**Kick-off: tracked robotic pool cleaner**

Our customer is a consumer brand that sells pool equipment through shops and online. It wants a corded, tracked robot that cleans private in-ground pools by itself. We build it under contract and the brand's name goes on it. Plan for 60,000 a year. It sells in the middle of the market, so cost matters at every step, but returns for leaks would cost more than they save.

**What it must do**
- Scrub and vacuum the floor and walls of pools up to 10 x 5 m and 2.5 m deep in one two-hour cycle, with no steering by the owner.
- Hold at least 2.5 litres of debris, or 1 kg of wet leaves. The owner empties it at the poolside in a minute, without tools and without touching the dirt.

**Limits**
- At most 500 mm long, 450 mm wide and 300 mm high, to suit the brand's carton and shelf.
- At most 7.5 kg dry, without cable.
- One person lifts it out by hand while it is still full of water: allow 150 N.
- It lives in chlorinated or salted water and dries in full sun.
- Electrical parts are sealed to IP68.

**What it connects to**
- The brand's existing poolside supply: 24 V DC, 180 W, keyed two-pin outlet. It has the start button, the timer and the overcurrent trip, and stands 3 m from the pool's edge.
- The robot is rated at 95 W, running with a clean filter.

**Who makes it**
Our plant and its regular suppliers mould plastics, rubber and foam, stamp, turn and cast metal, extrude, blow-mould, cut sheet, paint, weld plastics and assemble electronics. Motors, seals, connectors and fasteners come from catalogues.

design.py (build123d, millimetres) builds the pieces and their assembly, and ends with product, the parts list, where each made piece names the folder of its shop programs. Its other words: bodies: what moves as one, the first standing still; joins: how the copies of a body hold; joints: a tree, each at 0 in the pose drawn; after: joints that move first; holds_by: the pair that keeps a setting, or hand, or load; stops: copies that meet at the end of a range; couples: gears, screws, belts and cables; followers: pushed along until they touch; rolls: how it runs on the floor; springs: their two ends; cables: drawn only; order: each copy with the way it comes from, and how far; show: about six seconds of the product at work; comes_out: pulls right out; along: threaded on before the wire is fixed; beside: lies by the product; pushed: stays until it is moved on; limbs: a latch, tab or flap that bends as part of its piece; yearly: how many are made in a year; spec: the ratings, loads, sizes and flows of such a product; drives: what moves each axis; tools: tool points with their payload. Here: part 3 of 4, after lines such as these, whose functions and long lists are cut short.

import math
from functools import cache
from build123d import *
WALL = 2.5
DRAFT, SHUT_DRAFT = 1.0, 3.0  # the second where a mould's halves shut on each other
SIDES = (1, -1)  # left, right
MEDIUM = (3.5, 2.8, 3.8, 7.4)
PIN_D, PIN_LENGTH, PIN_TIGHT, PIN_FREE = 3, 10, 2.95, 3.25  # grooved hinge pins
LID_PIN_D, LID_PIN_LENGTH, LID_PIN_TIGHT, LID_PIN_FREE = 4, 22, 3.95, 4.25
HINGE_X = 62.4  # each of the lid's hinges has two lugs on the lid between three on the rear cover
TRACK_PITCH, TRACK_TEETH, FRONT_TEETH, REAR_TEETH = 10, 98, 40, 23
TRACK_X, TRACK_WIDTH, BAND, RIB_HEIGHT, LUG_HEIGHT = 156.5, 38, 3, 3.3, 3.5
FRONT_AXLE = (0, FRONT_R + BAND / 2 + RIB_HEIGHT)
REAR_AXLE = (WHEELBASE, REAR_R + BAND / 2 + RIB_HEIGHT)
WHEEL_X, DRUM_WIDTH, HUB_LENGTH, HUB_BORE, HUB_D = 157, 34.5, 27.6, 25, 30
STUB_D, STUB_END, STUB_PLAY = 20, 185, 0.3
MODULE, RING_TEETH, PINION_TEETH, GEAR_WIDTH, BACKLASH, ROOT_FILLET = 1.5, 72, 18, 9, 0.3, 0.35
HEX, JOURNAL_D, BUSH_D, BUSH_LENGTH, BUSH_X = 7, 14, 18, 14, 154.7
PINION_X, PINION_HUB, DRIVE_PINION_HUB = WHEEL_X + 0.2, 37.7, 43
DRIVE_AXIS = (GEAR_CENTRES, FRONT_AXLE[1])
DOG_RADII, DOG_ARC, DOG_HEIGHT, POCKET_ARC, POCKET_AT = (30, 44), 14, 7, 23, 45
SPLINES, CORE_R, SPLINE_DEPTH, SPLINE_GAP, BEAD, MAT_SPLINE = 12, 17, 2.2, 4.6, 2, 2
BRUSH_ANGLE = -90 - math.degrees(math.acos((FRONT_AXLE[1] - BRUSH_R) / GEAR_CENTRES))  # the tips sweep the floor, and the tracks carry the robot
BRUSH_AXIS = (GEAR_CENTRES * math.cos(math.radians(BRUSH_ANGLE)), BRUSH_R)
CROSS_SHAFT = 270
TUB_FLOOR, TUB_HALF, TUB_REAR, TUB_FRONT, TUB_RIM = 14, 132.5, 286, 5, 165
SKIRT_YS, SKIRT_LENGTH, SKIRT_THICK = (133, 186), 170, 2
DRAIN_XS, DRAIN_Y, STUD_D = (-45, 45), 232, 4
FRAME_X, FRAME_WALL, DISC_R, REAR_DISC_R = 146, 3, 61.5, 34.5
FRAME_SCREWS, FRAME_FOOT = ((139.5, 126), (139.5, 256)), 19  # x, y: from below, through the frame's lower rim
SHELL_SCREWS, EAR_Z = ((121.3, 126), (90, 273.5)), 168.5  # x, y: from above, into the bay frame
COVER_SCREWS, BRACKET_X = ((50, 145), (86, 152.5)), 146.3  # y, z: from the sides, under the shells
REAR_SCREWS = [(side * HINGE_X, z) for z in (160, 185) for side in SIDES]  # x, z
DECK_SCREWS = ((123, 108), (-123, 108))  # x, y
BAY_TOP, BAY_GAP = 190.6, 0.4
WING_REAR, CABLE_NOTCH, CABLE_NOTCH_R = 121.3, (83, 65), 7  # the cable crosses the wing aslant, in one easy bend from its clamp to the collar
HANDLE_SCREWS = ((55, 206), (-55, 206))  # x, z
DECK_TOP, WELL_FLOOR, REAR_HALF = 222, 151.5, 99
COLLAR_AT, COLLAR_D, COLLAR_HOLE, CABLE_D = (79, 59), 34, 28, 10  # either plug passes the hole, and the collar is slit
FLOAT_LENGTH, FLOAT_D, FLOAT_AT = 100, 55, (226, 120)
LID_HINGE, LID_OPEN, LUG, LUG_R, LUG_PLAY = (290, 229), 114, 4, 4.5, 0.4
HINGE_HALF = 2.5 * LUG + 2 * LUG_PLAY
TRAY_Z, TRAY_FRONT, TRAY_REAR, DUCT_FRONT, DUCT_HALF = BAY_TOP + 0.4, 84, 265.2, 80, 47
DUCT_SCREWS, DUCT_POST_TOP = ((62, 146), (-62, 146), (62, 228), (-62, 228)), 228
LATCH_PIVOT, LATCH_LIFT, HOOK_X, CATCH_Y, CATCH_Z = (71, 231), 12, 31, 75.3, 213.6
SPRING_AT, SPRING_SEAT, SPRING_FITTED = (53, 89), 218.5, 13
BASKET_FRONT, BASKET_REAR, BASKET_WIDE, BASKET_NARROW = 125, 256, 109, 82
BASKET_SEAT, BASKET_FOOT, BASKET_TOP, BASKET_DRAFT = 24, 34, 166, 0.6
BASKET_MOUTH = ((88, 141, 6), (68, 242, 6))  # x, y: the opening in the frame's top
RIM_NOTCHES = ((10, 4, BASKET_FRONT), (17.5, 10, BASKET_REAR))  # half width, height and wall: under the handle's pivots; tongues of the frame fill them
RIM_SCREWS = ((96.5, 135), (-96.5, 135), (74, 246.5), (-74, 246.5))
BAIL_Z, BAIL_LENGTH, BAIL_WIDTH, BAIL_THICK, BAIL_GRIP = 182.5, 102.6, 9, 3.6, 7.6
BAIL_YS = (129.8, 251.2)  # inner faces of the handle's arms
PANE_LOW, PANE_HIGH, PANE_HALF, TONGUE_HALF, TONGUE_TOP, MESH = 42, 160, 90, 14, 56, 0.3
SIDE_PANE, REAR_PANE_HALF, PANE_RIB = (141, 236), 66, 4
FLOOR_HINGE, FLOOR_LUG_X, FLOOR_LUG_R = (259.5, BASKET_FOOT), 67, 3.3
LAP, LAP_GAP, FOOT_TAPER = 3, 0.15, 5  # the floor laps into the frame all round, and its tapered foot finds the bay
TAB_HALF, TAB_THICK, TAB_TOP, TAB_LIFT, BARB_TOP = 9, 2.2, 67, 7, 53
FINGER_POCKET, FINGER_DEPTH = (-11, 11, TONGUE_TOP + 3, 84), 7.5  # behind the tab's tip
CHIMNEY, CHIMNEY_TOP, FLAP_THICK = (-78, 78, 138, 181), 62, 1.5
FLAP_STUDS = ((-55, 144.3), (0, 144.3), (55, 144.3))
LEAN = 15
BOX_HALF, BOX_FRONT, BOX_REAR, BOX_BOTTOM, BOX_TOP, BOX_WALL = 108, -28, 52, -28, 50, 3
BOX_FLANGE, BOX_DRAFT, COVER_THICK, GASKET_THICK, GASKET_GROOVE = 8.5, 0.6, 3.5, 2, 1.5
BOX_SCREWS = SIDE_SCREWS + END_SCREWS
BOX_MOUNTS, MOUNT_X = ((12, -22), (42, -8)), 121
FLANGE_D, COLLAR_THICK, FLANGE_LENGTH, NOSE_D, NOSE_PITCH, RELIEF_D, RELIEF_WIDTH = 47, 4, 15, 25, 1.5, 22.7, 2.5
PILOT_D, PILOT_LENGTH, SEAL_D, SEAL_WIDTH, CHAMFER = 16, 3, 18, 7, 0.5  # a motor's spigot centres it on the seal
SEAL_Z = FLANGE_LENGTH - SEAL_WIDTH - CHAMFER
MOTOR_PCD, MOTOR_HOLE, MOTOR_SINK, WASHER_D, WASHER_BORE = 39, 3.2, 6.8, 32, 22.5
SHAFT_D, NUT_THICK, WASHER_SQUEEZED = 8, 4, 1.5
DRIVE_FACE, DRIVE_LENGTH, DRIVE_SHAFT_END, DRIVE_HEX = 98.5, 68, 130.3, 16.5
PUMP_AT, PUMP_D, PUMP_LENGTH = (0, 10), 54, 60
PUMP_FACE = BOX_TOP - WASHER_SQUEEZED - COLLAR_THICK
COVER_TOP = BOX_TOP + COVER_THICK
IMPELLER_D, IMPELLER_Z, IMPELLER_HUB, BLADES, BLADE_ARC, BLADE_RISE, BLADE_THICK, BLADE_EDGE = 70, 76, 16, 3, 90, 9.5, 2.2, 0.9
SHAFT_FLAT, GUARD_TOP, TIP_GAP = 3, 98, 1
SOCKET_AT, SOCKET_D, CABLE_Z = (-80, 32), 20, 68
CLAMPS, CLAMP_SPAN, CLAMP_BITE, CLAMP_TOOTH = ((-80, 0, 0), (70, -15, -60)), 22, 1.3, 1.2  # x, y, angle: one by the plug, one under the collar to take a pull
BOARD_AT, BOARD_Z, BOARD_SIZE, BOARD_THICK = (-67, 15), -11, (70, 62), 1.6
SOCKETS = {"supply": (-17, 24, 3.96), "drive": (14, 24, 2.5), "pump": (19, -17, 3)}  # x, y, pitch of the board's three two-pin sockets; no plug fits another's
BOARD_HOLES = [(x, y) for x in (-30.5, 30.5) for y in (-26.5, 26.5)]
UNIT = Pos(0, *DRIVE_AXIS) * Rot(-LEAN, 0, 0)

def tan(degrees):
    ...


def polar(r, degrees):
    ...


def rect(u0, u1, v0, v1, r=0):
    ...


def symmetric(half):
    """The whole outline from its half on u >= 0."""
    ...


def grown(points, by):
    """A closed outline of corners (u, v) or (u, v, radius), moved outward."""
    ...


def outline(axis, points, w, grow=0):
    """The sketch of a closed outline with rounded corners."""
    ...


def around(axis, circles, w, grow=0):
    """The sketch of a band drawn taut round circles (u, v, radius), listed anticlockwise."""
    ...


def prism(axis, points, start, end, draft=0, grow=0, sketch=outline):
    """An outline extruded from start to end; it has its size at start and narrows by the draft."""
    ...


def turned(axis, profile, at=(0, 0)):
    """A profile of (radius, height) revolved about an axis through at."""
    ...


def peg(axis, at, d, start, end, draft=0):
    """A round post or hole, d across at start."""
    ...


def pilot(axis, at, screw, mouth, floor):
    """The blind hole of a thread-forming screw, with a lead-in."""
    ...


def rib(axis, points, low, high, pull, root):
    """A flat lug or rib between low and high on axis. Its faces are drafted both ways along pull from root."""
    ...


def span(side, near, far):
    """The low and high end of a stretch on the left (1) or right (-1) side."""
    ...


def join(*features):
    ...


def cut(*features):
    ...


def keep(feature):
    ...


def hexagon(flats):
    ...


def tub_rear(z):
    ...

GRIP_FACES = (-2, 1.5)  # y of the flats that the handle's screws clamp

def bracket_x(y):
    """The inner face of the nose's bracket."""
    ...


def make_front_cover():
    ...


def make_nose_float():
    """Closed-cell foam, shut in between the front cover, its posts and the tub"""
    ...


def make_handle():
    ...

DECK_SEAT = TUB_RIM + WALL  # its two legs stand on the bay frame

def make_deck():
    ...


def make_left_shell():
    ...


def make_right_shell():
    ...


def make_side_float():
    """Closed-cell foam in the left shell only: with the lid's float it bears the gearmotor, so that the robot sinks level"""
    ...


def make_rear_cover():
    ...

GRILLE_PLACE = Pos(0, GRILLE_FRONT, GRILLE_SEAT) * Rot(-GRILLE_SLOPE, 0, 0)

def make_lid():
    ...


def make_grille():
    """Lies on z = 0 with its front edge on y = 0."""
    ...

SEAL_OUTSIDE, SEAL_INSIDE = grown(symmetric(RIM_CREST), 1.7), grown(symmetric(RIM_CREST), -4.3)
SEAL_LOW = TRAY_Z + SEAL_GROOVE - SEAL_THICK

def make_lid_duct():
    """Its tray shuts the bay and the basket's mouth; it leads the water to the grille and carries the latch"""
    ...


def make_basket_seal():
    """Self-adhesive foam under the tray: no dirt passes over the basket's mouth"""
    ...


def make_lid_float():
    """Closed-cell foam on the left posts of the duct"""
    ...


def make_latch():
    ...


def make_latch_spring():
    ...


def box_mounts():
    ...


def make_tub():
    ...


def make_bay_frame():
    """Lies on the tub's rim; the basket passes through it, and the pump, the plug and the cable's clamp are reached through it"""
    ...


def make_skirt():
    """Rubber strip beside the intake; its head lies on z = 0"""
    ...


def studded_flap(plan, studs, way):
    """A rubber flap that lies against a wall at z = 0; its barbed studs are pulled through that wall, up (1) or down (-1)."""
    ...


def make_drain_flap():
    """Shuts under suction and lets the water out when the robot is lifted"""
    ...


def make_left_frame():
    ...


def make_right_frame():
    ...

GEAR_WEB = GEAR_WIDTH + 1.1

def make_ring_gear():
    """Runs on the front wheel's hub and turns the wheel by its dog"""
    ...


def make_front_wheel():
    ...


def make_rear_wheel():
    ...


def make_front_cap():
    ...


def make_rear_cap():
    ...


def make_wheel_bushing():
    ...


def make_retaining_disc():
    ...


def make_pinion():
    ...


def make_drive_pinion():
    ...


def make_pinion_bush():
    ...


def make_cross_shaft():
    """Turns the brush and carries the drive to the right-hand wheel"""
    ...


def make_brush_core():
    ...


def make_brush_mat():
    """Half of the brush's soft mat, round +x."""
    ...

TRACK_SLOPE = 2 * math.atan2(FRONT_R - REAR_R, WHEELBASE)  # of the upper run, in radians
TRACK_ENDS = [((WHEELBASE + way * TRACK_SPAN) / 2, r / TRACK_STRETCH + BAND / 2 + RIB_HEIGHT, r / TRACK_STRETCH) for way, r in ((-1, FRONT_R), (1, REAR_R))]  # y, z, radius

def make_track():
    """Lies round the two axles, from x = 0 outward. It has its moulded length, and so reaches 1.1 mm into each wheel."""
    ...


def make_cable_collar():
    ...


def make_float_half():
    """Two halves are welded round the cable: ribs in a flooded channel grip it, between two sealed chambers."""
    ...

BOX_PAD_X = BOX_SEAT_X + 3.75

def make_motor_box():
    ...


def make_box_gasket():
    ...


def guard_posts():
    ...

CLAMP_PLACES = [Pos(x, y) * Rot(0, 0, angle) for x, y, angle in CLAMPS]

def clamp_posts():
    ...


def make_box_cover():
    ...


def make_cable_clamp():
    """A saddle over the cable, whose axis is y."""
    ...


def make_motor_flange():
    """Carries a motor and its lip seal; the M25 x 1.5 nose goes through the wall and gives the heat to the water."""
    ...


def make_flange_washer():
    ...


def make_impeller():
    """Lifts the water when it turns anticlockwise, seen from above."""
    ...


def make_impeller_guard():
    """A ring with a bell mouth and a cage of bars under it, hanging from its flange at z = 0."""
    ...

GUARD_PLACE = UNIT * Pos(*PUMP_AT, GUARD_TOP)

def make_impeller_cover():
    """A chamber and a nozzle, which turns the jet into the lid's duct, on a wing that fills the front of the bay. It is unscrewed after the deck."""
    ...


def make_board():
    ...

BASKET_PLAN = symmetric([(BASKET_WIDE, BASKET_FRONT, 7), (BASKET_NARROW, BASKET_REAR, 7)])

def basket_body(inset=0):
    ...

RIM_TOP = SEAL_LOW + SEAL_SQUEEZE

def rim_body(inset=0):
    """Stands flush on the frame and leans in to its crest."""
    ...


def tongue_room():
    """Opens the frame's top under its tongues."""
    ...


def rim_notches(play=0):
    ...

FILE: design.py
def quartered(u0, u1):
    """Four panes between cross ribs."""
    u, v, gap = (u0 + u1) / 2, (PANE_LOW + PANE_HIGH) / 2, PANE_RIB / 2
    return [rect(a, b, c, d, 2) for a, b in ((u0, u - gap), (u + gap, u1)) for c, d in ((PANE_LOW, v - gap), (v + gap, PANE_HIGH))]


FRONT_PANE = symmetric([(TONGUE_HALF, TONGUE_TOP, 2), (TONGUE_HALF, PANE_LOW, 2), (PANE_HALF, PANE_LOW, 3), (PANE_HALF, PANE_HIGH, 3)])


def basket_windows():
    """The cores of the windows, by the way they are drawn."""
    return {
        "+X": [prism("x", pane, 70, 125) for pane in quartered(*SIDE_PANE)],
        "-X": [prism("x", pane, -125, -70) for pane in quartered(*SIDE_PANE)],
        "+Y": [prism("y", pane, 248, 270) for pane in quartered(-REAR_PANE_HALF, REAR_PANE_HALF)],
        "-Y": [prism("y", FRONT_PANE, 110, 132)],
    }


@cache
def make_basket_frame():
    with BuildPart() as frame:
        join(basket_body())
        cut(basket_body(WALL), prism("z", symmetric(BASKET_MOUTH), BASKET_TOP - 4, BASKET_TOP + 1))
        join(*((notch & rim_body()) - rim_body(WALL) for notch in rim_notches()))
        cut(*(prism("z", rect(-half - 1, half + 1, y - 20, y + 20), BASKET_TOP - 4, BASKET_TOP) & tongue_room() for half, _, y in RIM_NOTCHES))
        cut(prism("z", rect(-130, 130, 100, 280), 10, BASKET_FOOT), prism("z", BASKET_PLAN, BASKET_FOOT, BASKET_FOOT + LAP + LAP_GAP, DRAFT, -WALL / 2))
        cut(*(core for cores in basket_windows().values() for core in cores))
        for at in RIM_SCREWS:
            join(peg("z", at, MEDIUM[3] + 0.4, BASKET_TOP - 1, BASKET_TOP - 14, DRAFT))
            cut(pilot("z", at, MEDIUM, BASKET_TOP, BASKET_TOP - 12))
        crest = BASKET_FRONT - 1.9
        join(prism("x", [(BASKET_FRONT + 1.5, BARB_TOP - 8), (crest, BARB_TOP - 0.6), (crest, BARB_TOP), (BASKET_FRONT + 1.5, BARB_TOP)], -5, 5))  # catch for the floor's tab
        (y, z), r = FLOOR_HINGE, FLOOR_LUG_R
        for side in SIDES:  # hinge lugs
            lug = [(y - r, z - r, r - 0.2), (y + r, z - r, r - 0.2), (y + r, z + 4), (BASKET_REAR - 1, z + 22), (BASKET_REAR - 1, z + LAP + 0.5), (y - r - 0.6, z + 0.2), (y - r, z + 0.1)]
            join(rib("x", lug, *span(side, FLOOR_LUG_X + LUG + LUG_PLAY, FLOOR_LUG_X + 2 * LUG + LUG_PLAY), "z", z))
            cut(peg("x", FLOOR_HINGE, PIN_FREE, *span(side, FLOOR_LUG_X, 95)))
    return frame.part


def basket_wall(a, b, inset):
    """The plane of the wall from corner a to corner b, anticlockwise; its y rises, with the robot's heights, and its z points outward."""
    along = (Vector(*b[:2]) - Vector(*a[:2])).normalized()
    out = Vector(along.Y, -along.X, tan(BASKET_DRAFT))
    middle = (Vector(*a[:2]) + Vector(*b[:2])) / 2 + Vector(out.X, out.Y) * (BASKET_SEAT * tan(BASKET_DRAFT) - inset)
    return Plane(middle, along, out).location


PANEL_BARB = (96, 116)
PANEL_INSIDE = symmetric([(TONGUE_HALF, FINGER_POCKET[3] + 2, 2), *FRONT_PANE[1:4]])  # its frame goes round the finger pocket

@cache
def make_filter_panel():
    """The clip-in front wall: its inner face is z = 0."""
    centre, (low, high) = (0, 106), PANEL_BARB
    with BuildPart() as panel:
        join(prism("z", FRONT_PANE, 0, WALL, grow=-0.2))
        cut(prism("z", PANEL_INSIDE, -1, WALL + 1, grow=-6))
        ends = [(0, PANE_HIGH - 3), (0, FINGER_POCKET[3] + 5), *((side * (PANE_HALF - 3), z) for side in SIDES for z in (PANE_LOW + 3, centre[1], PANE_HIGH - 3))]
        for end in ends:  # star of ribs
            join(prism("z", [(*centre, 1.8), (*end, 1.8)], 0, WALL, sketch=around))
        join(peg("z", centre, 9, 0, WALL))
        flange = prism("z", FRONT_PANE, 0, -1.5, grow=2.5) - prism("z", FRONT_PANE, 0, -1.5, grow=-1.5)  # laps the frame from inside
        join(flange.cut(*(prism("z", rect(*span(side, PANE_HALF - 0.2, PANE_HALF + 3), low - 1, high + 1), -2, 0) for side in SIDES)))
        join(prism("z", rect(*FINGER_POCKET, 2), 0, WALL - FINGER_DEPTH - 2, DRAFT, 2))
        cut(prism("z", rect(*FINGER_POCKET, 2), WALL, WALL - FINGER_DEPTH, DRAFT))
        ramped = prism("x", [(low, WALL), (high, WALL), (high - 6, WALL + 1.5), (low + 6, WALL + 1.5)], -100, 100)  # so that a barb slides past the bay's edge
        for side in SIDES:
            join(*(peg("z", (side * x, z), 15, 0, WALL) & prism("z", FRONT_PANE, 0, WALL, grow=-1) for x, z in ((50, PANE_HIGH - 5), (PANE_HALF - 5, 138))))
            barb = [(PANE_HALF - 2, WALL), (PANE_HALF + 0.5, WALL), (PANE_HALF + 0.5, WALL + 0.4), (PANE_HALF - 0.6, WALL + 1.6), (PANE_HALF - 2, WALL + 1.6)]
            join(prism("y", [(side * x, z) for x, z in barb], low, high) & ramped)
    return panel.part


def mesh_sheet(points):
    with BuildPart() as sheet:
        extrude(Face(outline("z", points, 0)), amount=MESH, dir=(0, 0, 1))
    return sheet.part


FRONT_MESH = grown(PANEL_INSIDE, -3.2)
SIDE_MESH, REAR_MESH = (rect(-half, half, PANE_LOW - 3, PANE_HIGH + 3, 3) for half in (53.5, REAR_PANE_HALF + 3))


def make_front_mesh():
    return mesh_sheet(FRONT_MESH)


def make_side_mesh():
    return mesh_sheet(SIDE_MESH)


def make_rear_mesh():
    return mesh_sheet(REAR_MESH)


BAIL_REST = BAIL_Z - BAIL_WIDTH / 2


@cache
def make_basket_rim():
    seat, r = BASKET_TOP + WALL, BAIL_WIDTH / 2
    with BuildPart() as rim:
        join(rim_body())
        for y, way in zip(BAIL_YS, (1, -1)):
            face, arm = y + way * LUG_PLAY, y - way * BAIL_THICK
            join(prism("z", rect(-r - 0.6, r + 2, *sorted((face, face + 5 * way))), seat, SEAL_LOW - 0.3, 0.6, 0.1))  # pad for the handle's pin
            stop = prism("z", rect(-r - 2.6, -r - 0.1, *sorted((arm + 0.8 * way, face + 5 * way))), seat, TRAY_Z - 1, 0.6)  # stops the handle upright
            join(stop - prism("z", SEAL_OUTSIDE, SEAL_LOW - 0.3, TRAY_Z, grow=0.5))
            join(peg("z", (55, y - way * 1.2), 3.5, seat, BAIL_REST, 2))  # the folded handle lies here
        hollow = rim_body(WALL)
        for x, y in RIM_SCREWS:  # each screw stands in a well in a corner
            corner = (x + math.copysign(5, x), y + math.copysign(4, y - sum(BAIL_YS) / 2), 6)
            hollow -= prism("z", [(x, y, MEDIUM[3] / 2 + 2), corner], BASKET_TOP, RIM_TOP, -0.6, sketch=around)
        cut(hollow, *rim_notches(LAP_GAP))
        for at in RIM_SCREWS:
            cut(peg("z", at, MEDIUM[3], seat, RIM_TOP, -0.6), peg("z", at, MEDIUM[2], BASKET_TOP - 1, seat + 1))
        cut(peg("y", (0, BAIL_Z), PIN_TIGHT, BASKET_FRONT, BASKET_REAR))
    return rim.part


@cache
def make_basket_handle():
    """Folded flat, with its pivot on the y axis."""
    y0, y1 = BAIL_YS
    r, grip = BAIL_WIDTH / 2, BAIL_LENGTH - BAIL_GRIP
    with BuildPart() as bail:
        outside, inside = rect(-20, BAIL_LENGTH, y0 - BAIL_THICK, y1 + BAIL_THICK, 12), rect(-30, grip, y0, y1, 6)
        for end in (r + 1, -r - 1):
            join(prism("z", outside, 0, end, DRAFT) - prism("z", inside, 0, end, -DRAFT))
        keep(prism("y", [(0, 0, r), (BAIL_LENGTH + 5, 0, r)], y0 - 9, y1 + 9, sketch=around))
        pocket = rect(grip + 2.1, BAIL_LENGTH - 2.1, y0 + 4, y1 - 4, 1.5)  # cores out the grip
        cut(*(prism("z", pocket, way * 1.2, way * 6, -DRAFT) for way in (1, -1)), peg("y", (0, 0), PIN_FREE, y0 - 9, y1 + 9))
    return bail.part


def floor_body(inset=0):
    """Upright under the frame, and tapered at its foot."""
    low, knee, top = BASKET_SEAT + min(inset, WALL), BASKET_FOOT - 2.5, BASKET_FOOT - LAP_GAP + 2 * inset
    taper = FOOT_TAPER * (knee - low) / (knee - BASKET_SEAT)
    return Solid.make_loft([outline("z", BASKET_PLAN, z, -inset - by) for z, by in ((low, taper * (1 - inset / 7)), (knee, 0.1), (top, 0))], ruled=True)


@cache
def make_basket_floor():
    y, z = FLOOR_HINGE
    top, rim = BASKET_SEAT + WALL, BASKET_FOOT - LAP_GAP
    x0, x1, y0, y1 = CHIMNEY
    with BuildPart() as floor:
        join(floor_body())
        r, wall = FLOOR_LUG_R, y - BASKET_REAR
        for side in SIDES:  # a lug's flat top meets the frame's wall when the floor is open
            lug = [(y - wall - 5.5, BASKET_SEAT), (y - wall, BASKET_SEAT), (y + r, z - 2), (y + r, z + wall), (y - r + 0.1, z + wall, r - 0.1), (y - r, rim), (y - wall - 5.5, rim)]
            join(rib("x", lug, *span(side, FLOOR_LUG_X, FLOOR_LUG_X + LUG), "z", rim))
            cut(peg("x", FLOOR_HINGE, PIN_TIGHT, *span(side, FLOOR_LUG_X - 1, FLOOR_LUG_X + LUG + 1)))
        back = BASKET_FRONT - 0.2
        face = back - TAB_THICK
        foot = [(face + 0.3, rim - 3), (BASKET_FRONT + 3, BASKET_SEAT), (BASKET_FRONT + FOOT_TAPER + 1, BASKET_SEAT), (BASKET_FRONT + FOOT_TAPER + 1, rim)]
        tab = [*foot, (back, rim), (back - 0.3, TAB_TOP - 2), (back - 0.9, TAB_TOP), (face + 0.9, TAB_TOP), (face + 0.3, TAB_TOP - 2), (face, rim)]
        join(rib("x", tab, -TAB_HALF, TAB_HALF, "z", rim))
        cut(prism("y", rect(-5.4, 5.4, BARB_TOP - 6.5, BARB_TOP), 115, back))
        join(prism("z", BASKET_PLAN, rim, BASKET_FOOT + LAP, DRAFT, -WALL / 2 - LAP_GAP))
        cut(floor_body(WALL + 0.1))
        join(prism("z", rect(*CHIMNEY, 5), top, CHIMNEY_TOP, DRAFT))  # the raised inlet
        cut(prism("z", rect(*CHIMNEY, 5), BASKET_SEAT - 1, CHIMNEY_TOP - WALL, DRAFT, -WALL), prism("z", rect(x0 + 4, x1 - 4, y0 + 10, y1 - 4, 2), CHIMNEY_TOP - 4, CHIMNEY_TOP + 1))
        cut(*(peg("z", at, STUD_D, CHIMNEY_TOP - 4, CHIMNEY_TOP + 1) for at in FLAP_STUDS))
    return floor.part


def make_inlet_flap():
    """The non-return flap on the raised inlet"""
    return studded_flap(rect(*CHIMNEY, 5), FLAP_STUDS, -1)


# ---------------------------------------------------------------- bought parts

GEARHEAD = ((0, 0, 23), (12, 8, 28))  # round the output shaft and round the motor


def revolved(profile):
    with BuildPart() as part:
        with BuildSketch(Plane.XZ):
            Polygon(*profile, align=None)
        revolve(axis=Axis.Z)
    return part.part


def pan_screw(d, length, tip, head, height):
    with BuildPart() as screw:
        add(revolved([(0, -length), (tip / 2, -length), (d / 2, (d - tip) - length), (d / 2, 0), (head / 2, 0), (head / 2, 0.55 * height), (0.33 * head, height), (0, height)]))
        with Locations((0, 0, height)):
            with PolarLocations(0, 2, angular_range=180):
                Box(0.5 * head, 0.11 * head, height, mode=Mode.SUBTRACT)
    return screw.part


def make_housing_screw():
    return pan_screw(4.2, 13, 0.8, 8, 3.49)


def make_deck_screw():
    return pan_screw(4.2, 16, 0.8, 8, 3.49)


def make_box_screw():
    return pan_screw(3.5, 13, 0.7, 6.6, 2.9)


def make_guard_screw():
    return pan_screw(3.5, 16, 0.7, 6.6, 2.9)


def make_board_screw():
    return pan_screw(2.9, 9.5, 0.6, 5.5, 2.41)


def make_impeller_screw():
    return pan_screw(4, 10, 3.1, 8, 3.1)


def make_motor_screw():
    return revolved([(0, -10), (1.15, -10), (1.5, -9.6), (1.5, -1.86), (3.36, 0), (0, 0)])


def grooved_pin(d, length):
    """The crests beside its grooves, 0.2 larger, bite into the tight hole and are not drawn"""
    r = d / 2
    return revolved([(0, 0), (r - 0.3, 0), (r, 0.3), (r, length - 0.3), (r - 0.3, length), (0, length)])


def make_hinge_pin():
    return grooved_pin(PIN_D, PIN_LENGTH)


def make_lid_pin():
    return grooved_pin(LID_PIN_D, LID_PIN_LENGTH)


def make_lip_seal():
    r = SHAFT_D / 2
    return revolved([(5, 0), (SEAL_D / 2, 0), (SEAL_D / 2, SEAL_WIDTH), (7.6, SEAL_WIDTH), (7.6, 2), (5.6, 2), (5.6, 6), (r, 5.6), (r, 5), (4.8, 3), (r, 1), (r, 0.5)])


def lock_nut(d, flats):
    with BuildPart() as nut:
        with BuildSketch():
            RegularPolygon(flats / 2, 6, major_radius=False)
            Circle(d / 2, mode=Mode.SUBTRACT)
        extrude(amount=NUT_THICK)
    return nut.part


def make_flange_nut():
    return lock_nut(NOSE_D, 30)


def make_socket_nut():
    return lock_nut(SOCKET_D, 24)


def motor_spigot():
    r = PILOT_D / 2 - 0.02
    return turned("z", [(0, 0), (r, 0), (r, PILOT_LENGTH - 0.3), (r - 0.3, PILOT_LENGTH), (0, PILOT_LENGTH)])


def motor_face():
    return [peg("z", (0, 0), SHAFT_D + 0.2, -20, PILOT_LENGTH), *(peg("z", (side * MOTOR_PCD / 2, 0), 3, -8, 1) for side in SIDES)]


def make_gearmotor():
    """Its face is z = 0, and its output shaft points up."""
    with BuildPart() as motor:
        join(prism("z", GEARHEAD, 0, -22, sketch=around), peg("z", GEARHEAD[1][:2], 2 * GEARHEAD[1][2], -22, 6 - DRIVE_LENGTH), peg("z", GEARHEAD[1][:2], 44, -22, -DRIVE_LENGTH))
        join(motor_spigot())
        cut(*motor_face())
    return motor.part


def make_gearmotor_shaft():
    end = DRIVE_SHAFT_END - DRIVE_FACE
    with BuildPart() as shaft:
        join(peg("z", (0, 0), SHAFT_D, -20, end - DRIVE_HEX))
        join(prism("z", hexagon(HEX), end - DRIVE_HEX, end) & turned("z", [(0, end - DRIVE_HEX), (4, end - DRIVE_HEX), (4, end - 0.8), (3.2, end), (0, end)]))
    return shaft.part


def make_pump_motor():
    with BuildPart() as motor:
        join(turned("z", [(0, 0), (PUMP_D / 2 - 1, 0), (PUMP_D / 2, -1), (PUMP_D / 2, 4 - PUMP_LENGTH), (PUMP_D / 2 - 4, -PUMP_LENGTH), (0, -PUMP_LENGTH)]))
        join(motor_spigot())
        cut(*motor_face())
    return motor.part


PUMP_SHAFT = IMPELLER_Z + IMPELLER_HUB - PUMP_FACE


def make_pump_shaft():
    with BuildPart() as shaft:
        join(turned("z", [(0, -20), (SHAFT_D / 2, -20), (SHAFT_D / 2, PUMP_SHAFT - 0.5), (SHAFT_D / 2 - 0.5, PUMP_SHAFT), (0, PUMP_SHAFT)]))
        cut(prism("z", rect(SHAFT_FLAT, 6, -6, 6), PUMP_SHAFT - IMPELLER_HUB - 1, PUMP_SHAFT + 1), peg("z", (0, 0), 4, PUMP_SHAFT - 10, PUMP_SHAFT + 1))
    return shaft.part


def make_cable_socket():
    """M20 x 1.5 panel socket; its flange lies on z = 0, and a flat keys the plug."""
    with BuildPart() as socket:
        add(revolved([(0, -11), (SOCKET_D / 2, -11), (SOCKET_D / 2, 0), (13, 0), (13, 3), (0, 3)]))
        cut(peg("z", (0, 0), 13, -7, 3) & prism("z", rect(-8, 8, -8, 5), -7, 3))
    return socket.part


def make_cable_plug():
    high = CABLE_Z - COVER_TOP
    with BuildPart() as plug:
        add(revolved([(0, 3), (13, 3), (13, 8), (10, 9), (10, high + 5), (7, high + 8), (0, high + 8)]))
        join(peg("z", (0, 0), 13, -6.5, 3) & prism("z", rect(-8, 8, -8, 5), -6.5, 3), peg("y", (0, high), 14, 0, -20))
    return plug.part


def make_supply_plug():
    return revolved([(0, 0), (7, 0), (9, 18), (13, 20), (13, 42), (8, 42), (8, 50), (0, 50)])


# ---------------------------------------------------------------- places

def facing(point, way):
    """Places a piece at the point, with its z along the way."""
    return Plane(point, z_dir=way).location


def on_axle(side, x, axle, angle=0):
    """Places a wheel x from the middle with its z outward; angle turns its x from rearward to upward."""
    return Plane((side * x, *axle), (0, *polar(1, angle)), (side, 0, 0)).location


def pinion_angle(toward):
    """The angle at which a pinion that lies this way from the front axle meshes with the ring gear."""
    return toward + (FRONT_ANGLE - toward) * RING_TEETH / PINION_TEETH


REAR_ANGLE = -math.degrees(TRACK_SLOPE / 2)
FRONT_ANGLE = REAR_ANGLE + 180
IDLER_ANGLE = REAR_ANGLE + 360 * (REAR_TEETH // 2) / REAR_TEETH
TRACK_MIDLINE = Pos(0, *TRACK_ENDS[0][:2]) * Rot(REAR_ANGLE, 0, 0)
TRACK_FLIP = TRACK_MIDLINE * Rot(0, 180, 0) * TRACK_MIDLINE.inverse()
BRUSH_TURN, DRIVE_TURN = pinion_angle(BRUSH_ANGLE), pinion_angle(0)
MAT_ANGLES = [BRUSH_TURN + 360 / SPLINES * k for k in (MAT_SPLINE, MAT_SPLINE + SPLINES // 2)]
BUSH_PLACES = ((1, BRUSH_AXIS), (-1, BRUSH_AXIS), (1, DRIVE_AXIS))
RING_ANGLES = (FRONT_ANGLE + POCKET_AT, FRONT_ANGLE - POCKET_AT - 20)  # the left dog in its pocket, the right one just behind its own
AXLE_PLACES = [(side, axle, angle) for axle, angle in ((FRONT_AXLE, FRONT_ANGLE), (REAR_AXLE, IDLER_ANGLE)) for side in SIDES]
DRIVE_PLACE = UNIT * Plane((DRIVE_FACE, 0, 0), (0, 1, 0), (1, 0, 0)).location
PUMP_PLACE = UNIT * Pos(*PUMP_AT, PUMP_FACE)
MOTOR_PLACES = (DRIVE_PLACE, PUMP_PLACE)
FLOAT_PLACE = Pos(*FLOAT_AT, FLOAT_D / 2)
SUPPLY_PLUG_AT = (FLOAT_AT[0], 290, 13)

if __name__ == "__main__":
    screw, box_screw, guard_screw, board_screw, motor_screw = make_housing_screw(), make_box_screw(), make_guard_screw(), make_board_screw(), make_motor_screw()
    pin, lid_pin, spring, skirt, drain_flap = make_hinge_pin(), make_lid_pin(), make_latch_spring(), make_skirt(), make_drain_flap()
    front_cap, rear_cap, bushing, disc, bush = make_front_cap(), make_rear_cap(), make_wheel_bushing(), make_retaining_disc(), make_pinion_bush()
    seal, washer, nut = make_lip_seal(), make_flange_washer(), make_flange_nut()
    side_mesh, float_half, deck_screw, clamp = make_side_mesh(), make_float_half(), make_deck_screw(), make_cable_clamp()
    corners = [p[:2] for p in BASKET_PLAN]
    front_wall = basket_wall(corners[3], corners[0], WALL + 0.03)
    assembly = Compound(children=[
        Pos() * make_tub(),  # Tub-1
        *[Pos(0, y, TUB_FLOOR + WALL) * skirt for y in SKIRT_YS],  # Skirt
        *[Pos(x, DRAIN_Y, TUB_FLOOR) * drain_flap for x in DRAIN_XS],  # Drain flap
        Pos() * make_bay_frame(),  # Bay frame-1
        Pos() * make_left_frame(),  # Left frame-1
        Pos() * make_right_frame(),  # Right frame-1
        *[facing((side * x, y, FRAME_FOOT + (FRAME_X - x - 4) * tan(DRAFT)), (0, 0, -1)) * screw for side in SIDES for x, y in FRAME_SCREWS],  # Frame screw
        *[facing((side * (MOUNT_X + WALL), *at), (side, 0, 0)) * screw for side in SIDES for at in box_mounts()],  # Mount screw
        Pos() * make_front_cover(),  # Front cover-1
        Pos() * make_nose_float(),  # Nose float-1
        Pos() * make_handle(),  # Handle-1
        *[facing((x, GRIP_FACES[1], z), (0, 1, 0)) * screw for x, z in HANDLE_SCREWS],  # Handle screw
        *[facing((side * (bracket_x(y + 4) + WALL), y, z), (side, 0, 0)) * screw for side in SIDES for y, z in COVER_SCREWS],  # Cover screw
        Pos() * make_rear_cover(),  # Rear cover-1
        *[facing((x, tub_rear(z - 4) - WALL, z), (0, -1, 0)) * screw for x, z in REAR_SCREWS],  # Rear screw
        Pos() * make_left_shell(),  # Left shell-1
        Pos() * make_right_shell(),  # Right shell-1
        Pos() * make_side_float(),  # Side float-1
        *[Pos(side * x, y, EAR_Z + WALL) * screw for side in SIDES for x, y in SHELL_SCREWS],  # Shell screw
        Pos() * make_deck(),  # Deck-1
        *[Pos(*at, DECK_SEAT + WALL) * deck_screw for at in DECK_SCREWS],  # Deck screw
        Pos(*COLLAR_AT, DECK_TOP) * make_cable_collar(),  # Cable collar-1
        *[FLOAT_PLACE * Rot(0, 90 * side, 0) * float_half for side in SIDES],  # Float half
        facing(SUPPLY_PLUG_AT, (0, 1, 0)) * make_supply_plug(),  # Supply plug-1
        Pos() * make_lid(),  # Lid-1
        GRILLE_PLACE * make_grille(),  # Grille-1
        Pos() * make_lid_duct(),  # Lid duct-1
        Pos(0, 0, SEAL_LOW) * make_basket_seal(),  # Basket seal-1
        Pos() * make_lid_float(),  # Lid float-1
        *[facing((*at, DUCT_POST_TOP - WALL), (0, 0, -1)) * screw for at in DUCT_SCREWS],  # Duct screw
        Pos() * make_latch(),  # Latch-1
        *[Pos(side * SPRING_AT[0], SPRING_AT[1], SPRING_SEAT) * spring for side in SIDES],  # Latch spring
        *[facing((side * (HOOK_X - 1.5), *LATCH_PIVOT), (side, 0, 0)) * pin for side in SIDES],  # Latch pin
        *[facing((side * (HINGE_X - HINGE_HALF), *LID_HINGE), (side, 0, 0)) * lid_pin for side in SIDES],  # Lid pin
        *[on_axle(side, WHEEL_X, FRONT_AXLE, FRONT_ANGLE) * make_front_wheel() for side in SIDES],  # Front wheel
        *[on_axle(side, WHEEL_X, FRONT_AXLE, angle) * make_ring_gear() for side, angle in zip(SIDES, RING_ANGLES)],  # Ring gear
        *[on_axle(side, WHEEL_X, REAR_AXLE, IDLER_ANGLE) * make_rear_wheel() for side in SIDES],  # Rear wheel
        *[on_axle(side, WHEEL_X + DRUM_WIDTH, FRONT_AXLE, FRONT_ANGLE) * front_cap for side in SIDES],  # Front cap
        *[on_axle(side, WHEEL_X + DRUM_WIDTH + 1, REAR_AXLE, IDLER_ANGLE) * rear_cap for side in SIDES],  # Rear cap
        *[on_axle(side, WHEEL_X, axle, angle) * bushing for side, axle, angle in AXLE_PLACES],  # Wheel bushing
        *[on_axle(side, STUB_END, axle) * disc for side, axle, _ in AXLE_PLACES],  # Retaining disc
        *[on_axle(side, STUB_END + WALL, axle) * screw for side, axle, _ in AXLE_PLACES],  # Wheel screw
        Pos(TRACK_X, 0, 0) * make_track(),  # Track-1
        Pos(-TRACK_X, 0, 0) * TRACK_FLIP * make_track(),  # Track-2
        *[on_axle(side, PINION_X, BRUSH_AXIS, BRUSH_TURN) * make_pinion() for side in SIDES],  # Pinion
        on_axle(1, PINION_X, DRIVE_AXIS, DRIVE_TURN) * make_drive_pinion(),  # Drive pinion-1
        *[on_axle(side, BUSH_X, axis) * bush for side, axis in BUSH_PLACES],  # Pinion bush
        on_axle(1, 0, BRUSH_AXIS, BRUSH_TURN) * make_cross_shaft(),  # Cross shaft-1
        on_axle(1, 0, BRUSH_AXIS, BRUSH_TURN) * make_brush_core(),  # Brush core-1
        *[on_axle(1, 0, BRUSH_AXIS, angle) * make_brush_mat() for angle in MAT_ANGLES],  # Brush mat
        UNIT * make_motor_box(),  # Motor box-1
        UNIT * Pos(0, 0, BOX_TOP - GASKET_GROOVE) * make_box_gasket(),  # Box gasket-1
        UNIT * make_box_cover(),  # Box cover-1
        *[UNIT * Pos(*at, COVER_TOP) * box_screw for at in BOX_SCREWS],  # Box screw
        DRIVE_PLACE * make_gearmotor(),  # Gearmotor-1
        on_axle(1, DRIVE_FACE, DRIVE_AXIS, DRIVE_TURN) * make_gearmotor_shaft(),  # Gearmotor shaft-1
        PUMP_PLACE * make_pump_motor(),  # Pump motor-1
        PUMP_PLACE * make_pump_shaft(),  # Pump shaft-1
        *[place * make_motor_flange() for place in MOTOR_PLACES],  # Motor flange
        *[place * Pos(side * MOTOR_PCD / 2, 0, COLLAR_THICK - 0.04) * motor_screw for place in MOTOR_PLACES for side in SIDES],  # Motor screw
        *[place * Pos(0, 0, SEAL_Z) * seal for place in MOTOR_PLACES],  # Lip seal
        *[place * Pos(0, 0, COLLAR_THICK - (GASKET_THICK - WASHER_SQUEEZED) / 2) * washer for place in MOTOR_PLACES],  # Flange washer
        *[place * Pos(0, 0, z) * nut for place, z in zip(MOTOR_PLACES, (BOX_PAD_X - DRIVE_FACE, COVER_TOP - PUMP_FACE))],  # Flange nut
        UNIT * Pos(*PUMP_AT, IMPELLER_Z) * make_impeller(),  # Impeller-1
        UNIT * Pos(*PUMP_AT, IMPELLER_Z + IMPELLER_HUB + WALL) * make_impeller_screw(),  # Impeller screw-1
        GUARD_PLACE * make_impeller_guard(),  # Impeller guard-1
        GUARD_PLACE * make_impeller_cover(),  # Impeller cover-1
        *[UNIT * Pos(*at, GUARD_TOP + WALL) * guard_screw for at in guard_posts()],  # Guard screw
        UNIT * Pos(*BOARD_AT, BOARD_Z) * make_board(),  # Control board-1
        *[UNIT * Pos(BOARD_AT[0] + x, BOARD_AT[1] + y, BOARD_Z + BOARD_THICK) * board_screw for x, y in BOARD_HOLES],  # Board screw
        UNIT * Pos(*SOCKET_AT, COVER_TOP) * make_cable_socket(),  # Cable socket-1
        UNIT * Pos(*SOCKET_AT, BOX_TOP - NUT_THICK) * make_socket_nut(),  # Socket nut-1
        UNIT * Pos(*SOCKET_AT, COVER_TOP) * make_cable_plug(),  # Cable plug-1
        *[UNIT * place * Pos(0, 0, CABLE_Z) * clamp for place in CLAMP_PLACES],  # Cable clamp
        *[UNIT * Pos(*at, CABLE_Z + WALL - 0.5) * box_screw for at in clamp_posts()],  # Clamp screw
        Pos() * make_basket_frame(),  # Basket frame-1
        front_wall * make_filter_panel(),  # Filter panel-1
        front_wall * Pos(0, 0, -MESH) * make_front_mesh(),  # Front mesh-1
        *[basket_wall(corners[k], corners[k + 1], WALL + MESH) * side_mesh for k in (0, 2)],  # Side mesh
        basket_wall(corners[1], corners[2], WALL + MESH) * make_rear_mesh(),  # Rear mesh-1
        Pos() * make_basket_rim(),  # Basket rim-1
        *[Pos(*at, BASKET_TOP + WALL) * box_screw for at in RIM_SCREWS],  # Rim screw
        Pos(0, 0, BAIL_Z) * make_basket_handle(),  # Basket handle-1
        *[facing((0, y - way * 4.6, BAIL_Z), (0, way, 0)) * pin for y, way in zip(BAIL_YS, (1, -1))],  # Handle pin
        Pos() * make_basket_floor(),  # Basket floor-1
        Pos(0, 0, CHIMNEY_TOP) * make_inlet_flap(),  # Inlet flap-1
        *[facing((side * (FLOOR_LUG_X - 0.5), *FLOOR_HINGE), (side, 0, 0)) * pin for side in SIDES],  # Floor pin
    ])


# ---------------------------------------------------------------- product

def made(name, material, finish, **more):
    return {name: {"folder": name.lower().replace(" ", "_"), "material": material, "finish": finish, **more}}


def bought(what, *names, finish="stainless steel", **more):
    return {name: {"bought": what, "finish": finish, **more} for name in names}


def copies(name, last, first=1):
    return [f"{name}-{k}" for k in range(first, last + 1)]


def put(what, way=None, travel=30, **more):
    step = {"put": [what] if isinstance(what, str) else what, **more}
    return {**step, "from": way, "travel": travel} if way else step


def in_unit(point, way):
    """A point of a cable and its heading, given in the motor unit's frame."""
    return ["chassis", (UNIT * Pos(*point)).position, (Rot(-LEAN, 0, 0) * Pos(*way)).position]


def lead(socket, pole, d, *route):
    """A red (plus) or black core from a socket on the board."""
    x, y, pitch = SOCKETS[socket]
    start = in_unit((BOARD_AT[0] + x - pole * pitch / 2, BOARD_AT[1] + y, BOARD_Z + BOARD_THICK), (0, 0, 1))
    return {"d": d, "finish": "red plastic" if pole > 0 else "black plastic", "through": [start, *(in_unit(*point) for point in route)]}


def thread(male, d, pitch, start, end, x=0):
    return {"male": male, "d": d, "pitch": pitch, "from": [x, 0, start], "to": [x, 0, end]}


def motor_steps(k, motor, shaft, way):
    back = [-v for v in way]
    return [
        put(f"Motor flange-{k}"),
        put(f"Lip seal-{k}", way, 12),
        put([motor, shaft], back, 55),
        put(copies("Motor screw", 2 * k, 2 * k - 1), way, 25),
        put(f"Flange washer-{k}", way, 50),
    ]


def side_steps(k, side, pinions):
    out = [side, 0, 0]
    return [
        put(pinions, out, 55),
        put([f"Wheel bushing-{k}", f"Wheel bushing-{k + 2}"], out, 35),
        put(f"Ring gear-{k}", out, 35),
        put(f"Front wheel-{k}", out, 35),
        put(f"Track-{k}", out, 42),
        put(f"Rear wheel-{k}", out, 42),
        put([f"Retaining disc-{k}", f"Retaining disc-{k + 2}"], out, 15),
        put([f"Wheel screw-{k}", f"Wheel screw-{k + 2}"], out, 25),
        put([f"Front cap-{k}", f"Rear cap-{k}"], out, 25),
    ]


BLACK, WHITE, GREY, SLATE, BLUE = "#0e0f12 plastic", "#f3f4f2 plastic", "#c4c7cb plastic", "#3b424b plastic", "#0b7fd0 plastic"
LEFT, RIGHT, AHEAD, BEHIND, UP, DOWN = [1, 0, 0], [-1, 0, 0], [0, -1, 0], [0, 1, 0], [0, 0, 1], [0, 0, -1]
PUMP_UP = [0, *polar(1, 90 - LEAN)]
PUMP_DOWN = [-v for v in PUMP_UP]
MOTOR_HOLES = [thread(False, 3, 0.5, 0, -8, side * MOTOR_PCD / 2) for side in SIDES]
GEARMOTOR = "DC gear motor 24 V 20 W, 100 rpm, stainless 8 mm shaft in ball bearings"
PUMP_MOTOR = "brushless DC motor 24 V 70 W, 2800 rpm, with built-in driver, 4 A limit and thermal cut-out, stainless 8 mm shaft in ball bearings"
GEAR_RATIO = RING_TEETH / PINION_TEETH
FLOOR_OPEN, BASKET_LIFT = 92, 400

product = {
    "name": "Tracked robotic pool cleaner",
    "yearly": 60000,
    "pieces": {
        **made("Tub", "ABS", "#1d2024 plastic"),
        **made("Skirt", "rubber EPDM", "grey rubber"),
        **made("Drain flap", "rubber EPDM", "black rubber"),
        **made("Bay frame", "ABS", SLATE),
        **made("Left frame", "PP-GF30", SLATE),
        **made("Right frame", "PP-GF30", SLATE),
        **made("Front cover", "ASA", BLACK),
        **made("Handle", "ASA", WHITE),
        **made("Rear cover", "ASA", BLACK),
        **made("Left shell", "ASA", BLACK),
        **made("Right shell", "ASA", BLACK),
        **made("Nose float", "foam", "dark grey foam"),
        **made("Side float", "foam", "dark grey foam"),
        **made("Lid float", "foam", "dark grey foam"),
        **made("Deck", "ASA", BLACK),
        **made("Cable collar", "rubber EPDM", "black rubber"),
        **made("Float half", "ASA", BLUE),
        **made("Lid", "ASA", WHITE),
        **made("Grille", "ASA", SLATE),
        **made("Lid duct", "ABS", WHITE),
        **made("Basket seal", "foam", "dark grey foam"),
        **made("Latch", "ASA", "#59616c plastic"),
        **made("Latch spring", "stainless steel 304", "stainless steel"),
        **made("Front wheel", "acetal (POM)", GREY),
        **made("Ring gear", "acetal (POM)", GREY),
        **made("Rear wheel", "acetal (POM)", WHITE),
        **made("Front cap", "ASA", WHITE),
        **made("Rear cap", "ASA", WHITE),
        **made("Wheel bushing", "acetal (POM)", WHITE),

        **made("Retaining disc", "acetal (POM)", GREY),
        **made("Track", "TPU", GREY),
        **made("Pinion", "PBT-GF30", WHITE),
        **made("Drive pinion", "PBT-GF30", WHITE),
        **made("Pinion bush", "HDPE", WHITE),
        **made("Cross shaft", "stainless steel 316", "stainless steel"),
        **made("Brush core", "PVC", GREY),
        **made("Brush mat", "TPE", "#b9bcc0 plastic"),
        **made("Motor box", "PBT-GF30", BLACK),
        **made("Box gasket", "rubber EPDM", "black rubber"),
        **made("Box cover", "PBT-GF30", BLACK),
        **made("Motor flange", "stainless steel 316", "stainless steel", threads=[thread(True, NOSE_D, NOSE_PITCH, FLANGE_LENGTH, COLLAR_THICK + RELIEF_WIDTH)]),
        **made("Flange washer", "rubber EPDM", "black rubber"),
        **made("Impeller", "PP-GF30", BLACK),
        **made("Impeller guard", "ABS", "#e6e0c8 plastic"),
        **made("Impeller cover", "ABS", BLACK),
        **made("Control board", "FR4", "green"),
        **made("Cable clamp", "acetal (POM)", "#e2c81e plastic"),
        **made("Basket frame", "PP", BLACK),
        **made("Filter panel", "PP", BLACK),
        **made("Front mesh", "PP", "#d9dadc plastic"),
        **made("Side mesh", "PP", "#d9dadc plastic"),
        **made("Rear mesh", "PP", "#d9dadc plastic"),
        **made("Basket rim", "PP", WHITE),
        **made("Basket handle", "PP", WHITE),
        **made("Basket floor", "PP", WHITE),
        **made("Inlet flap", "rubber EPDM", "light grey rubber"),
        **bought("TAPPING 4.2x13", "Frame screw", "Mount screw", "Handle screw", "Cover screw", "Rear screw", "Shell screw", "Duct screw", "Wheel screw", material="stainless steel 316"),
        **bought("TAPPING 4.2x16", "Deck screw", material="stainless steel 316"),
        **bought("TAPPING 3.5x13", "Box screw", "Clamp screw", "Rim screw", material="stainless steel 316"),
        **bought("TAPPING 3.5x16", "Guard screw", material="stainless steel 316"),
        **bought("TAPPING 2.9x9.5", "Board screw", material="stainless steel 316"),
        # The metric screws and the flange nuts go in with thread lock
        **bought("ISO7045 M4x10", "Impeller screw", material="stainless steel 316"),
        **bought("ISO10642 M3x10", "Motor screw", material="stainless steel 316"),
        **bought("half-length grooved pin ISO 8741 3 x 10, A4", "Latch pin", "Handle pin", "Floor pin", material="stainless steel 316", grams=0.55),
        **bought("half-length grooved pin ISO 8741 4 x 22, A4", "Lid pin", material="stainless steel 316", grams=2.2),
        **bought("double-lip shaft seal 8 x 18 x 7", "Lip seal", finish="black rubber", material="rubber FKM", grams=2),
        **bought("lock nut M25 x 1.5, A4", "Flange nut", material="stainless steel 316", grams=10, threads=[thread(False, NOSE_D, NOSE_PITCH, 0, NUT_THICK)]),
        **bought("lock nut M20 x 1.5, polyamide", "Socket nut", finish=BLACK, material="PA6", grams=1, threads=[thread(False, SOCKET_D, 1.5, 0, NUT_THICK)]),
        **bought(GEARMOTOR, "Gearmotor", finish="zinc steel", grams=620, threads=MOTOR_HOLES),
        **bought(GEARMOTOR, "Gearmotor shaft", material="stainless steel 316", grams=20),
        **bought(PUMP_MOTOR, "Pump motor", finish="zinc steel", grams=600, threads=MOTOR_HOLES),
        **bought(PUMP_MOTOR, "Pump shaft", material="stainless steel 316", grams=25, threads=[thread(False, 4, 0.7, PUMP_SHAFT, PUMP_SHAFT - 10)]),
        **bought("IP68 two-pin panel socket M20 with sealing ring, 30 V 10 A", "Cable socket", finish=BLACK, material="PA6", grams=12, threads=[thread(True, SOCKET_D, 1.5, 0, -11)]),
        **bought("IP68 keyed two-pin angled plug, 30 V 10 A", "Cable plug", finish=BLACK, material="PA6", grams=18),
        **bought("keyed two-pin plug for the 24 V 180 W poolside supply", "Supply plug", finish=BLACK, material="PA6", grams=25),
    },
    "bodies": {
        "chassis": ["Tub-1"],
        "drive rotor": ["Gearmotor shaft-1", "Drive pinion-1"],
        "left wheel": ["Front wheel-1", "Front cap-1", "Wheel bushing-1", "Ring gear-1"],
        "right gear": ["Ring gear-2"],
        "right wheel": ["Front wheel-2", "Front cap-2", "Wheel bushing-2"],
        "left idler": ["Rear wheel-1", "Rear cap-1", "Wheel bushing-3"],
        "right idler": ["Rear wheel-2", "Rear cap-2", "Wheel bushing-4"],
        "brush": ["Cross shaft-1", "Brush core-1", "Pinion-1", "Pinion-2", *copies("Brush mat", 2)],
        "impeller": ["Pump shaft-1", "Impeller-1", "Impeller screw-1"],
        "lid": ["Lid-1", "Grille-1", "Lid duct-1", "Basket seal-1", "Lid float-1", *copies("Duct screw", 4), *copies("Latch spring", 2)],
        "latch": ["Latch-1", *copies("Latch pin", 2)],
        "basket": ["Basket frame-1", "Filter panel-1", "Front mesh-1", "Rear mesh-1", "Basket rim-1", *copies("Side mesh", 2), *copies("Rim screw", 4), *copies("Handle pin", 2)],
        "basket handle": ["Basket handle-1"],
        "basket floor": ["Basket floor-1", "Inlet flap-1", *copies("Floor pin", 2)],
    },
    "joins": [
        *([name, "Tub-1", "snap"] for name in copies("Skirt", 2)),
        *([name, "Tub-1", "snap"] for name in copies("Drain flap", 2)),
        ["Side float-1", "Left shell-1", "press"],
        ["Lid float-1", "Lid duct-1", "press"],
        ["Basket seal-1", "Lid duct-1", "glue"],
        *([f"{end} cap-{k}", f"{end} wheel-{k}", "snap"] for end in ("Front", "Rear") for k in (1, 2)),
        *([name, "Brush core-1", "snap"] for name in copies("Brush mat", 2)),
        ["Brush mat-2", "Brush mat-1", "snap"],
        *([f"Lip seal-{k}", f"Motor flange-{k}", "press"] for k in (1, 2)),
        ["Cable plug-1", "Cable socket-1", "press"],  # the plug is pushed in, and drawn onto its seal by its own coupling nut
        ["Cable collar-1", "Deck-1", "snap"],
        ["Float half-1", "Float half-2", "weld"],
        ["Grille-1", "Lid-1", "snap"],
        *([name, "Latch-1", "press"] for name in copies("Latch pin", 2)),
        *([name, "Rear cover-1", "press"] for name in copies("Lid pin", 2)),
        *([name, "Basket rim-1", "press"] for name in copies("Handle pin", 2)),
        *([name, "Basket floor-1", "press"] for name in copies("Floor pin", 2)),
        ["Filter panel-1", "Basket frame-1", "snap"],
        ["Front mesh-1", "Filter panel-1", "weld"],
        *([name, "Basket frame-1", "weld"] for name in ["Rear mesh-1", *copies("Side mesh", 2)]),
        ["Inlet flap-1", "Basket floor-1", "snap"],
    ],
    "joints": [
        {"name": "drive", "type": "hinge", "on": "chassis", "moves": "drive rotor", "at": [DRIVE_FACE, *DRIVE_AXIS], "axis": LEFT},
        *({"name": name, "type": "hinge", "on": "chassis", "moves": name, "at": [side * (WHEEL_X + HUB_LENGTH / 2), *axle], "axis": LEFT} for name, (side, axle, _) in zip(("left wheel", "right wheel", "left idler", "right idler"), AXLE_PLACES)),
        {"name": "right gear", "type": "hinge", "on": "chassis", "moves": "right gear", "at": [-WHEEL_X - GEAR_WEB / 2, *FRONT_AXLE], "axis": LEFT},
        {"name": "brush", "type": "hinge", "on": "chassis", "moves": "brush", "at": [0, *BRUSH_AXIS], "axis": LEFT},
        {"name": "impeller", "type": "hinge", "on": "chassis", "moves": "impeller", "at": PUMP_PLACE.position, "axis": PUMP_UP},
        {"name": "lid", "type": "hinge", "on": "chassis", "moves": "lid", "at": [0, *LID_HINGE], "axis": RIGHT, "range": [0, LID_OPEN], "after": {"latch": LATCH_LIFT}, "holds_by": "hand"},
        {"name": "latch", "type": "hinge", "on": "lid", "moves": "latch", "at": [0, *LATCH_PIVOT], "axis": RIGHT, "range": [0, LATCH_LIFT]},
        {"name": "basket", "type": "slide", "on": "chassis", "moves": "basket", "at": [0, 190, BASKET_SEAT], "axis": UP, "range": [0, BASKET_LIFT], "after": {"latch": LATCH_LIFT, "lid": LID_OPEN}, "comes_out": True, "holds_by": "hand"},
        {"name": "basket handle", "type": "hinge", "on": "basket", "moves": "basket handle", "at": [0, 190, BAIL_Z], "axis": AHEAD, "range": [0, 90], "after": {"latch": LATCH_LIFT, "lid": LID_OPEN}, "holds_by": "hand"},
        {"name": "basket floor", "type": "hinge", "on": "basket", "moves": "basket floor", "at": [0, *FLOOR_HINGE], "axis": LEFT, "range": [0, FLOOR_OPEN], "after": {"latch": LATCH_LIFT, "lid": LID_OPEN, "basket": BASKET_LIFT, "floor tab": TAB_LIFT}, "holds_by": ["Basket floor-1", "Basket frame-1"]},
    ],
    "limbs": [
        {"name": "floor tab", "of": "Basket floor-1", "box": [[-12, 118, BASKET_FOOT], [12, BASKET_FRONT + 0.2, TAB_TOP + 1]], "at": [0, BASKET_FRONT - 1.3, BASKET_FOOT], "axis": LEFT, "range": [0, TAB_LIFT]},
    ],
    "stops": [
        {"joint": "lid", "at": LID_OPEN, "between": ["Lid-1", "Rear cover-1"]},
        {"joint": "latch", "at": 0, "between": ["Latch-1", "Lid-1"]},
        {"joint": "latch", "at": LATCH_LIFT, "between": ["Latch-1", "Lid duct-1"]},
        {"joint": "basket", "at": 0, "between": ["Basket floor-1", "Tub-1"]},
        {"joint": "basket handle", "at": 90, "between": ["Basket handle-1", "Basket rim-1"]},
    ],
    "couples": [
        {"follows": "left wheel", "drive": "drive", "ratio": 1 / GEAR_RATIO, "between": ["Ring gear-1", "Drive pinion-1"]},
        {"follows": "brush", "drive": "left wheel", "ratio": GEAR_RATIO, "between": ["Pinion-1", "Ring gear-1"]},
        {"follows": "right gear", "drive": "brush", "ratio": 1 / GEAR_RATIO, "between": ["Ring gear-2", "Pinion-2"]},
        {"follows": "left idler", "drive": "left wheel", "between": ["Rear wheel-1", "Front wheel-1"], "belt": "Track-1"},
        {"follows": "right idler", "drive": "right wheel", "between": ["Rear wheel-2", "Front wheel-2"], "belt": "Track-2"},
    ],
    "followers": [{"joint": "right wheel", "between": ["Front wheel-2", "Ring gear-2"], "pushed": True}],
    # The wheels roll inside the tracks, whose treads are on the floor. The left one sets the travel; the right one follows its dog
    "rolls": {"along": AHEAD, "wheels": [["left wheel", "Front wheel-1"]], "driven_by": "left wheel"},
    "springs": [
        {"copy": f"Latch spring-{k}", "from": ["lid", [side * SPRING_AT[0], SPRING_AT[1], SPRING_SEAT]], "to": ["latch", [side * SPRING_AT[0], SPRING_AT[1], SPRING_SEAT + SPRING_FITTED]]}
        for k, side in zip((1, 2), SIDES)
    ],
    "drives": [
        {"joint": "drive", "by": ["Gearmotor-1", "Gearmotor shaft-1"], "rated": 1.2, "peak": 2.2, "speed": 600},
        {"joint": "impeller", "by": ["Pump motor-1", "Pump shaft-1"], "rated": 0.19, "peak": 0.26, "speed": 16800},
    ],
    "tools": [{"on": "Basket floor-1", "at": [0, 205, 60], "payload_kg": 1}],
    # 24 V rail: poolside supply, 180 W, whose button, timer and trip stop the robot; 4 A through the floating cable (2 x 1.5 mm2), the socket, J1, a 7 A fuse and a suppressor diode.
    # 5 V and 3.3 V rails: regulators on the board, 10 mA, for the microcontroller, the thermistor and the accelerometer.
    # Gearmotor: H-bridge with a shunt and a current limit of 1.5 A, from J2 by two 0.34 mm2 cores; 0.8 A running.
    # Pump motor: low-side switch with a clamp diode, a shunt and its amplifier, from J3 by two 0.75 mm2 cores; 2.9 A running, and 4 A at its own driver's limit.
    # There are no brakes or encoders: the accelerometer tells a wall at either end, the drive's shunt an obstacle, the pump's shunt a full filter
    # and a robot out of the water, and the thermistor a hot box.
    "cables": [
        {"d": CABLE_D, "finish": "#0b8fdc rubber", "through": [
            in_unit((SOCKET_AT[0], SOCKET_AT[1] - 20, CABLE_Z), AHEAD),
            in_unit((CLAMPS[0][0], CLAMPS[0][1] - 1, CABLE_Z), AHEAD),
            in_unit((-46, -35, CABLE_Z - 2), LEFT),
            in_unit((18, -35, CABLE_Z - 2), LEFT),
            in_unit((*CLAMPS[1][:2], CABLE_Z - 1), (*polar(1, 90 + CLAMPS[1][2]), 0)),
            in_unit((95.5, 2, CABLE_Z + 29), UP),
            ["chassis", [*CABLE_NOTCH, BAY_TOP], [-0.7, -0.5, 1]],
            ["chassis", [*COLLAR_AT, DECK_TOP - 4], [0.22, 0.1, 1]],
            ["chassis", [113, 54, 242], [1, -0.22, 0]],
            ["chassis", [181, 38, 203], [0.65, -0.1, -0.75]],
            ["chassis", [213, 30, 120], [0.15, -0.05, -1]],
            ["chassis", [FLOAT_AT[0], FLOAT_AT[1] - FLOAT_LENGTH / 2, FLOAT_D / 2], BEHIND],
            ["chassis", [FLOAT_AT[0], FLOAT_AT[1] + FLOAT_LENGTH / 2, FLOAT_D / 2], BEHIND],
            ["chassis", SUPPLY_PLUG_AT, BEHIND],
        ]},
        # The supply and pump leads lie in a loop, so that they are plugged in while the cover is held over the box
        *(lead("supply", pole, 2.4, ((-95, 20, 24 + 1.5 * pole), AHEAD), ((-78, -16, 24 + 1.5 * pole), LEFT), ((-58, 8, 24 + 1.5 * pole), BEHIND), ((SOCKET_AT[0] - 3 * pole, SOCKET_AT[1], COVER_TOP - 11), UP)) for pole in SIDES),
        *(lead("drive", pole, 1.6, ((-30, 44, 20 + 2 * pole), LEFT), ((6, 44, 20 + 2 * pole), LEFT), ((DRIVE_FACE - DRIVE_LENGTH, 29, 14 + 3 * pole), LEFT)) for pole in SIDES),
        *(lead("pump", pole, 2, ((-68, -12, 12 - 1.2 * pole), RIGHT), ((-88, 6, 12 - 1.2 * pole), BEHIND), ((-66, 24, 12 - 1.2 * pole), LEFT), ((-PUMP_D / 2 + 0.5, PUMP_AT[1] - 5, 17 + 3 * pole), LEFT)) for pole in SIDES),
    ],
    "beside": ["Float half-1", "Float half-2", "Supply plug-1"],
    "order": [
        {"group": "drive motor", "steps": motor_steps(1, "Gearmotor-1", "Gearmotor shaft-1", LEFT)},
        {"group": "pump", "steps": [
            *motor_steps(2, "Pump motor-1", "Pump shaft-1", PUMP_UP),
            put("Box cover-1", PUMP_UP, 55),
            put("Flange nut-2", PUMP_UP, 50),
            put("Cable socket-1", PUMP_UP, 20),
            put("Socket nut-1", PUMP_DOWN, 12),
        ]},
        {"group": "motor unit", "steps": [
            put("Motor box-1"),
            put("@drive motor", path=[[-28, 0, 0], [90 * v for v in PUMP_UP]]),
            put("Flange nut-1", LEFT, 30),
            put("Control board-1", PUMP_UP, 70),
            put(copies("Board screw", 4), PUMP_UP, 75),
            put("Box gasket-1", PUMP_UP, 10),
            put("@pump", PUMP_UP, 75),
            put(copies("Box screw", len(BOX_SCREWS)), PUMP_UP),
            put("Impeller-1", PUMP_UP),
            put("Impeller screw-1", PUMP_UP),
        ]},
        {"group": "nose", "steps": [put("Front cover-1"), put("Handle-1", AHEAD, 60), put(copies("Handle screw", 2), BEHIND), put("Nose float-1", BEHIND, 160)]},
        {"group": "brush", "steps": [
            put("Brush core-1"),
            put("Cross shaft-1", LEFT, CROSS_SHAFT),
            *(put(name, [0, *polar(1, angle)]) for name, angle in zip(copies("Brush mat", 2), MAT_ANGLES)),
        ]},
        {"group": "panel", "steps": [put("Filter panel-1"), put("Front mesh-1", BEHIND, 10)]},
        {"group": "floor", "steps": [put("Basket floor-1"), put("Inlet flap-1", UP, 15)]},
        {"group": "basket", "steps": [
            put("Basket frame-1"),
            put("Rear mesh-1", path=[[0, -1, 0], [0, 0, -150]]),
            put("Side mesh-1", path=[[-1, 0, 0], [0, 0, -150]]),
            put("Side mesh-2", path=[[1, 0, 0], [0, 0, -150]]),
            put("@panel", path=[[0, 16, 0], [0, 0, -150]]),
            put("Basket rim-1", UP, 10),
            put(copies("Rim screw", 4), UP),
            put("Basket handle-1", UP, 20),
            put("Handle pin-1", AHEAD, 15),
            put("Handle pin-2", BEHIND, 15),
            put("@floor", DOWN, 55),
            put("Floor pin-1", LEFT),
            put("Floor pin-2", RIGHT),
        ]},
